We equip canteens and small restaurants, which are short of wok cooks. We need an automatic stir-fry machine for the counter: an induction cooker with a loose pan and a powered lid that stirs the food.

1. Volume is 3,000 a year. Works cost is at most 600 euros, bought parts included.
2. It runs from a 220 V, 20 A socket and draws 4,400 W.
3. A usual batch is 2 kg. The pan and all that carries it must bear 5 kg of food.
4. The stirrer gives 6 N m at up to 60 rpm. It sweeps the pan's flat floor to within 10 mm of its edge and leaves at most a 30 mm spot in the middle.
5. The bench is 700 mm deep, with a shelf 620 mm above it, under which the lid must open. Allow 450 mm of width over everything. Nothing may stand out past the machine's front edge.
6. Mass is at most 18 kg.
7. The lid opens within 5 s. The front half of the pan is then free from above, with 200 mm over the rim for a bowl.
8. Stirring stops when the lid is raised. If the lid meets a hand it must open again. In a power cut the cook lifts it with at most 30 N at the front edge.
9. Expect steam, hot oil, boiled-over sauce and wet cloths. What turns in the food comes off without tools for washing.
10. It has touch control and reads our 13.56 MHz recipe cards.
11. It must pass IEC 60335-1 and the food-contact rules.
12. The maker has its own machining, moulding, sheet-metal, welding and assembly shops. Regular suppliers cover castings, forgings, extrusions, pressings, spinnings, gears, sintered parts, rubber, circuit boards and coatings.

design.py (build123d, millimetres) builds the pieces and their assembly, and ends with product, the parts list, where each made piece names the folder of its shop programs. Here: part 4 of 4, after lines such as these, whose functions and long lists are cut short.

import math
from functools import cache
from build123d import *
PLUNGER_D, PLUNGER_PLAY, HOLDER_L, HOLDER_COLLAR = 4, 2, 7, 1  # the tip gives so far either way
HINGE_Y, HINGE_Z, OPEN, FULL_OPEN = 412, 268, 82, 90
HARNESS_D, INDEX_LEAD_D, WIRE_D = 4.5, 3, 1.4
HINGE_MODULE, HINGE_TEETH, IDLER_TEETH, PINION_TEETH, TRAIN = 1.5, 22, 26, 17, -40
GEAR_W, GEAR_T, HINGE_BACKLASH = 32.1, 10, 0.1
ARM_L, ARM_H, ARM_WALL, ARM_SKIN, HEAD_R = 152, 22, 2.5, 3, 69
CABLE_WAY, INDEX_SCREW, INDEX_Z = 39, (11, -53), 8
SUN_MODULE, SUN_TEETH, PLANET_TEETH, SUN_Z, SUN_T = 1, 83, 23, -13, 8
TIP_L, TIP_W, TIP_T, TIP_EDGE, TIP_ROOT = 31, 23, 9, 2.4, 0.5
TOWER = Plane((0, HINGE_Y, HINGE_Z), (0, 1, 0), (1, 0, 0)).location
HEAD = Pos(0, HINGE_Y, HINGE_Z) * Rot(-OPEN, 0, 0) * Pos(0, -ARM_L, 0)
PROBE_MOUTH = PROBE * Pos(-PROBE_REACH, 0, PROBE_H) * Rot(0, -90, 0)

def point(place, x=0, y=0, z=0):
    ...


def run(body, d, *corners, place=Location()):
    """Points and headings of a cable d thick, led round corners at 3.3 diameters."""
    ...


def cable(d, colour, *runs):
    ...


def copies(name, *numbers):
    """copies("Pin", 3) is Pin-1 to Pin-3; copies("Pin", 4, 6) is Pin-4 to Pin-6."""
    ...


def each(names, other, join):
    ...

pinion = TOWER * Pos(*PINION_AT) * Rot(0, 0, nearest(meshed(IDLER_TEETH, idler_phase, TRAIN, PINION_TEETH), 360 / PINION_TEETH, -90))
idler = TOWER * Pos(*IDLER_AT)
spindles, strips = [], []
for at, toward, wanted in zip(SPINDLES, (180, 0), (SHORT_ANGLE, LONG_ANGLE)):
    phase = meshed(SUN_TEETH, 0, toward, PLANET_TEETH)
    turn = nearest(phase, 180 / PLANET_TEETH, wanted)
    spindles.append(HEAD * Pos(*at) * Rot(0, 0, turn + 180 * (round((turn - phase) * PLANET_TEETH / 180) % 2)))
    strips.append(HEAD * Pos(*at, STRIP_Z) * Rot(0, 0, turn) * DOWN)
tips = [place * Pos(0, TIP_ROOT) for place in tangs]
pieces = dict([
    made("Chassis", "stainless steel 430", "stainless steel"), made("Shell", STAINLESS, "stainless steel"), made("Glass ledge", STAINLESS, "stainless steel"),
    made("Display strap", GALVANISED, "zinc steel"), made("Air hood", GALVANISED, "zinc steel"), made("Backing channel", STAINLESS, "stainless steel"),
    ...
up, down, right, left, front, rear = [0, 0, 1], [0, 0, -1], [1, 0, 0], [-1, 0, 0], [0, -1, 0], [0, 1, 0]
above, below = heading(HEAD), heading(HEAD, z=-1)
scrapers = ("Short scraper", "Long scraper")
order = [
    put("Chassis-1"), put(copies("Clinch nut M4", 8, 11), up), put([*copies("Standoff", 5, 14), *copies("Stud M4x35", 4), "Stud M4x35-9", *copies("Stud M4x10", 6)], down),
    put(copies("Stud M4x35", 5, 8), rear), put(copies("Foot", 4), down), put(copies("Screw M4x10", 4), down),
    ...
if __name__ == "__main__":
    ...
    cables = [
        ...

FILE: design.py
        cable(INDEX_LEAD_D, "black", run("arm", INDEX_LEAD_D, (0, INDEX_SCREW[1] + 4, INDEX_Z - 2), (0, -CABLE_WAY, INDEX_Z - 2), (0, -CABLE_WAY, ARM_H + 22), (0, -35, ARM_H + 36), place=HEAD)),
    ]

    product = {
        "name": "Automatic stir-fry machine",
        "yearly": 3000,
        "pieces": pieces,

        "bodies": {
            "base": ["Chassis-1"],
            # the hinge gear goes with the arm, as it does while nothing is under the lid
            "arm": ["Arm-1", "Arm cover-1", "Hinge shaft-1", "Hinge gear-1", "Hinge pin-1", "Thrust washer-1", "Disc spring-1", "Hinge nut-1", "Cam-1", "Cam screw-1", "E-clip 12-1",
                    *copies("Screw M4x20", 2), *copies("Screw M3x8", 2, 4), "Shaft liner-1", "Grommet-1", "Sensor grommet-1", "Index sensor-1", "Stir motor-1", "Cover gasket-1", "Motor cover-1",
                    *copies("Pan screw M4x10", 4, 7), *copies("Bearing outer ring", 2), "Can O-ring-1", "Gear can-1", "Sun gear-1", *copies("Screw M4x12", 8), "Lip seal-1", "Lid-1", *copies("Lid screw", 2)],
            "idler": ["Idler gear-1", "Idler bush-1"],
            "pinion": ["Pinion-1", "Hinge motor shaft-1", "Set screw-2"],
            # with the hub nut undone by hand, carrier, disc and scrapers pull off as one for washing
            "carrier": ["Carrier-1", "Main shaft-1", "Stir motor shaft-1", *copies("Bearing inner ring", 2), "E-clip 9-1", "Shim-1", "Carrier key-1", "Index magnet-1", *copies("Scraper bush", 4),
                        "Rim seal-1", "Disc-1", "Hub nut-1"],
            **{name.lower(): [f"{name}-1", *[f"{piece}-{k + 1}" for piece in ("Scraper shaft", "Planet", "E-clip 6", "V-ring", "Cap")], f"Pan screw M4x10-{k + 8}",
                              *copies("Tang", 2 * k + 1, 2 * k + 2), *copies("Tip", 2 * k + 1, 2 * k + 2), *copies("Tang screw", 4 * k + 1, 4 * k + 4)] for k, name in enumerate(scrapers)},
            "plunger": ["Probe tip-1"],
        },
        "joins": [
            *each(["Glass ledge-1", "Backing channel-1", "Probe socket-1", "Weld stud-1"], "Shell-1", "weld"),  # spot, TIG and stud welds
            *each(copies("Clinch nut M4", 7) + copies("Standoff", 4), "Shell-1", "press"),  # all clinch parts are of the hardened kind for stainless sheet
            *each(copies("Clinch nut M4", 8, 11) + copies("Standoff", 5, 14) + copies("Stud M4x35", 9) + copies("Stud M4x10", 6), "Chassis-1", "press"),
            *each(["Glass ledge-1", "Shell-1", "Hob glass-1"], "Hob seal-1", "glue"),
            *each(["Shell-1", "Fascia glass-1", "Display-1", "Card reader-1", "Power key-1"], "Fascia tape-1", "glue"),
            ["Mains switch-1", "Chassis-1", "snap"], ["Probe holder-1", "Probe tube-1", "glue"], ["Grease filter-1", "Chassis-1", "magnet"],
            *each(["Bridge rectifier-1", *copies("IGBT", 2), "Current transformer-1"], "Inverter board-1", "solder"),
            *each([*copies("Ferrite bar", 6), "Coil winding-1", "Mica sheet-1"], "Coil former-1", "glue"), ["Coil sensor-1", "Coil former-1", "snap"],
            ["Idler stud-1", "Drive plate-1", "weld"],  # from behind, into the spigot's chamfer, and dressed flush
            *each([*copies("Clinch nut M5", 3, 6), "Hinge bush-1"], "Drive plate-1", "press"), *each([*copies("Clinch nut M5", 2), "Hinge bush-2"], "Switch plate-1", "press"),
            ["Shaft liner-1", "Hinge shaft-1", "press"], ["Probe liner-1", "Probe tube-1", "press"], *each(["Grommet-1", "Sensor grommet-1"], "Arm-1", "snap"),
            *each(["Deck grommet-1", "Motor grommet-1"], "Backing channel-1", "snap"),
            *each(["Drive plate-1", "Switch plate-1"], "Shell-1", "glue"),  # the feet are bolted down in wet silicone, which seals the deck's bolt holes
            ["Hinge pin-1", "Hinge shaft-1", "press"], ["Arm cover-1", "Arm-1", "glue"],  # the cover's seam is filled with silicone against steam
            ["Idler bush-1", "Idler gear-1", "press"], *each(copies("Bearing outer ring", 2), "Arm-1", "press"), *each(copies("Bearing inner ring", 2), "Main shaft-1", "press"),
            ["Lip seal-1", "Sun gear-1", "press"], *each(copies("Scraper bush", 4), "Carrier-1", "press"), ["Index magnet-1", "Carrier-1", "glue"], ["Rim seal-1", "Carrier-1", "press"],
            *[[f"V-ring-{k}", f"Scraper shaft-{k}", "press"] for k in (1, 2)], *[[f"Tip-{n}", f"Tang-{n}", "glue"] for n in range(1, 5)],  # silicone, over the barbs
            ["Pan base-1", "Pan bowl-1", "weld"],  # round the cap's rim, before the core is bonded
            ["Handle bracket-1", "Pan bowl-1", "weld"], ["Handle-1", "Handle bracket-1", "weld"], ["Pan base-1", "Hob glass-1", "rests"],
        ],
        "joints": [
            {"name": "lid", "type": "hinge", "on": "base", "moves": "arm", "at": point(TOWER), "axis": left, "range": [-OPEN, FULL_OPEN - OPEN],
             "holds_by": ["Hinge motor-1", "Hinge motor shaft-1"]},
            {"name": "carrier", "type": "hinge", "on": "arm", "moves": "carrier", "at": point(HEAD), "axis": above},
            *[{"name": name.lower(), "type": "hinge", "on": "carrier", "moves": name.lower(), "at": point(place), "axis": above} for name, place in zip(scrapers, spindles)],
            {"name": "idler", "type": "hinge", "on": "base", "moves": "idler", "at": point(idler, z=GEAR_W), "axis": left},
            {"name": "pinion", "type": "hinge", "on": "base", "moves": "pinion", "at": point(pinion, z=GEAR_W), "axis": left},
            {"name": "plunger", "type": "slide", "on": "base", "moves": "plunger", "at": point(PROBE_MOUTH), "axis": left, "range": [-PLUNGER_PLAY, PLUNGER_PLAY]},
        ],
        "stops": [{"joint": "lid", "at": -OPEN, "between": ["Lid-1", "Pan bowl-1"]}],
        "followers": [{"joint": "plunger", "between": ["Probe tip-1", "Pan bowl-1"], "toward": 1}],
        "couples": [
            {"follows": "idler", "drive": "lid", "ratio": -HINGE_TEETH / IDLER_TEETH, "between": ["Idler gear-1", "Hinge gear-1"]},
            {"follows": "pinion", "drive": "idler", "ratio": -IDLER_TEETH / PINION_TEETH, "between": ["Pinion-1", "Idler gear-1"]},
            *[{"follows": name.lower(), "drive": "carrier", "ratio": SUN_TEETH / PLANET_TEETH, "between": [f"Planet-{k + 1}", "Sun gear-1"], "planet": True} for k, name in enumerate(scrapers)],
        ],
        "bends": [[name, "Cam-1"] for name in copies("Switch lever", 2)],
        "drives": [
            {"joint": "lid", "by": ["Hinge motor-1", "Hinge motor shaft-1"], "rated": 7.9, "peak": 11.9, "speed": 27, "brake": True},
            {"joint": "carrier", "by": ["Stir motor-1", "Stir motor shaft-1"], "rated": 6, "peak": 9.5, "speed": 360},
        ],
        "tools": [{"on": f"Tip-{k + 1}", "at": point(tips[k], 0, TIP_L), "payload_kg": 0.1} for k in (1, 3)],  # what clings to a tip; the 5 kg of food lie in the pan
        "carries": [{"on": ["Pan bowl-1"], "newtons": 50}],
        "cables": cables,
        "order": order,
        "show": [{"move": {"lid": -OPEN}, "seconds": 2}, {"move": {"carrier": -720}, "seconds": 3, "steady": True}, {"move": {"lid": 0}, "seconds": 2}],
        "spec": {"grams": 15500, "volts": 220, "watts": 4400,
                 "loads": [{"joint": "carrier", "newton_metres": 6}, {"joint": "lid", "newton_metres": 8}]},
    }
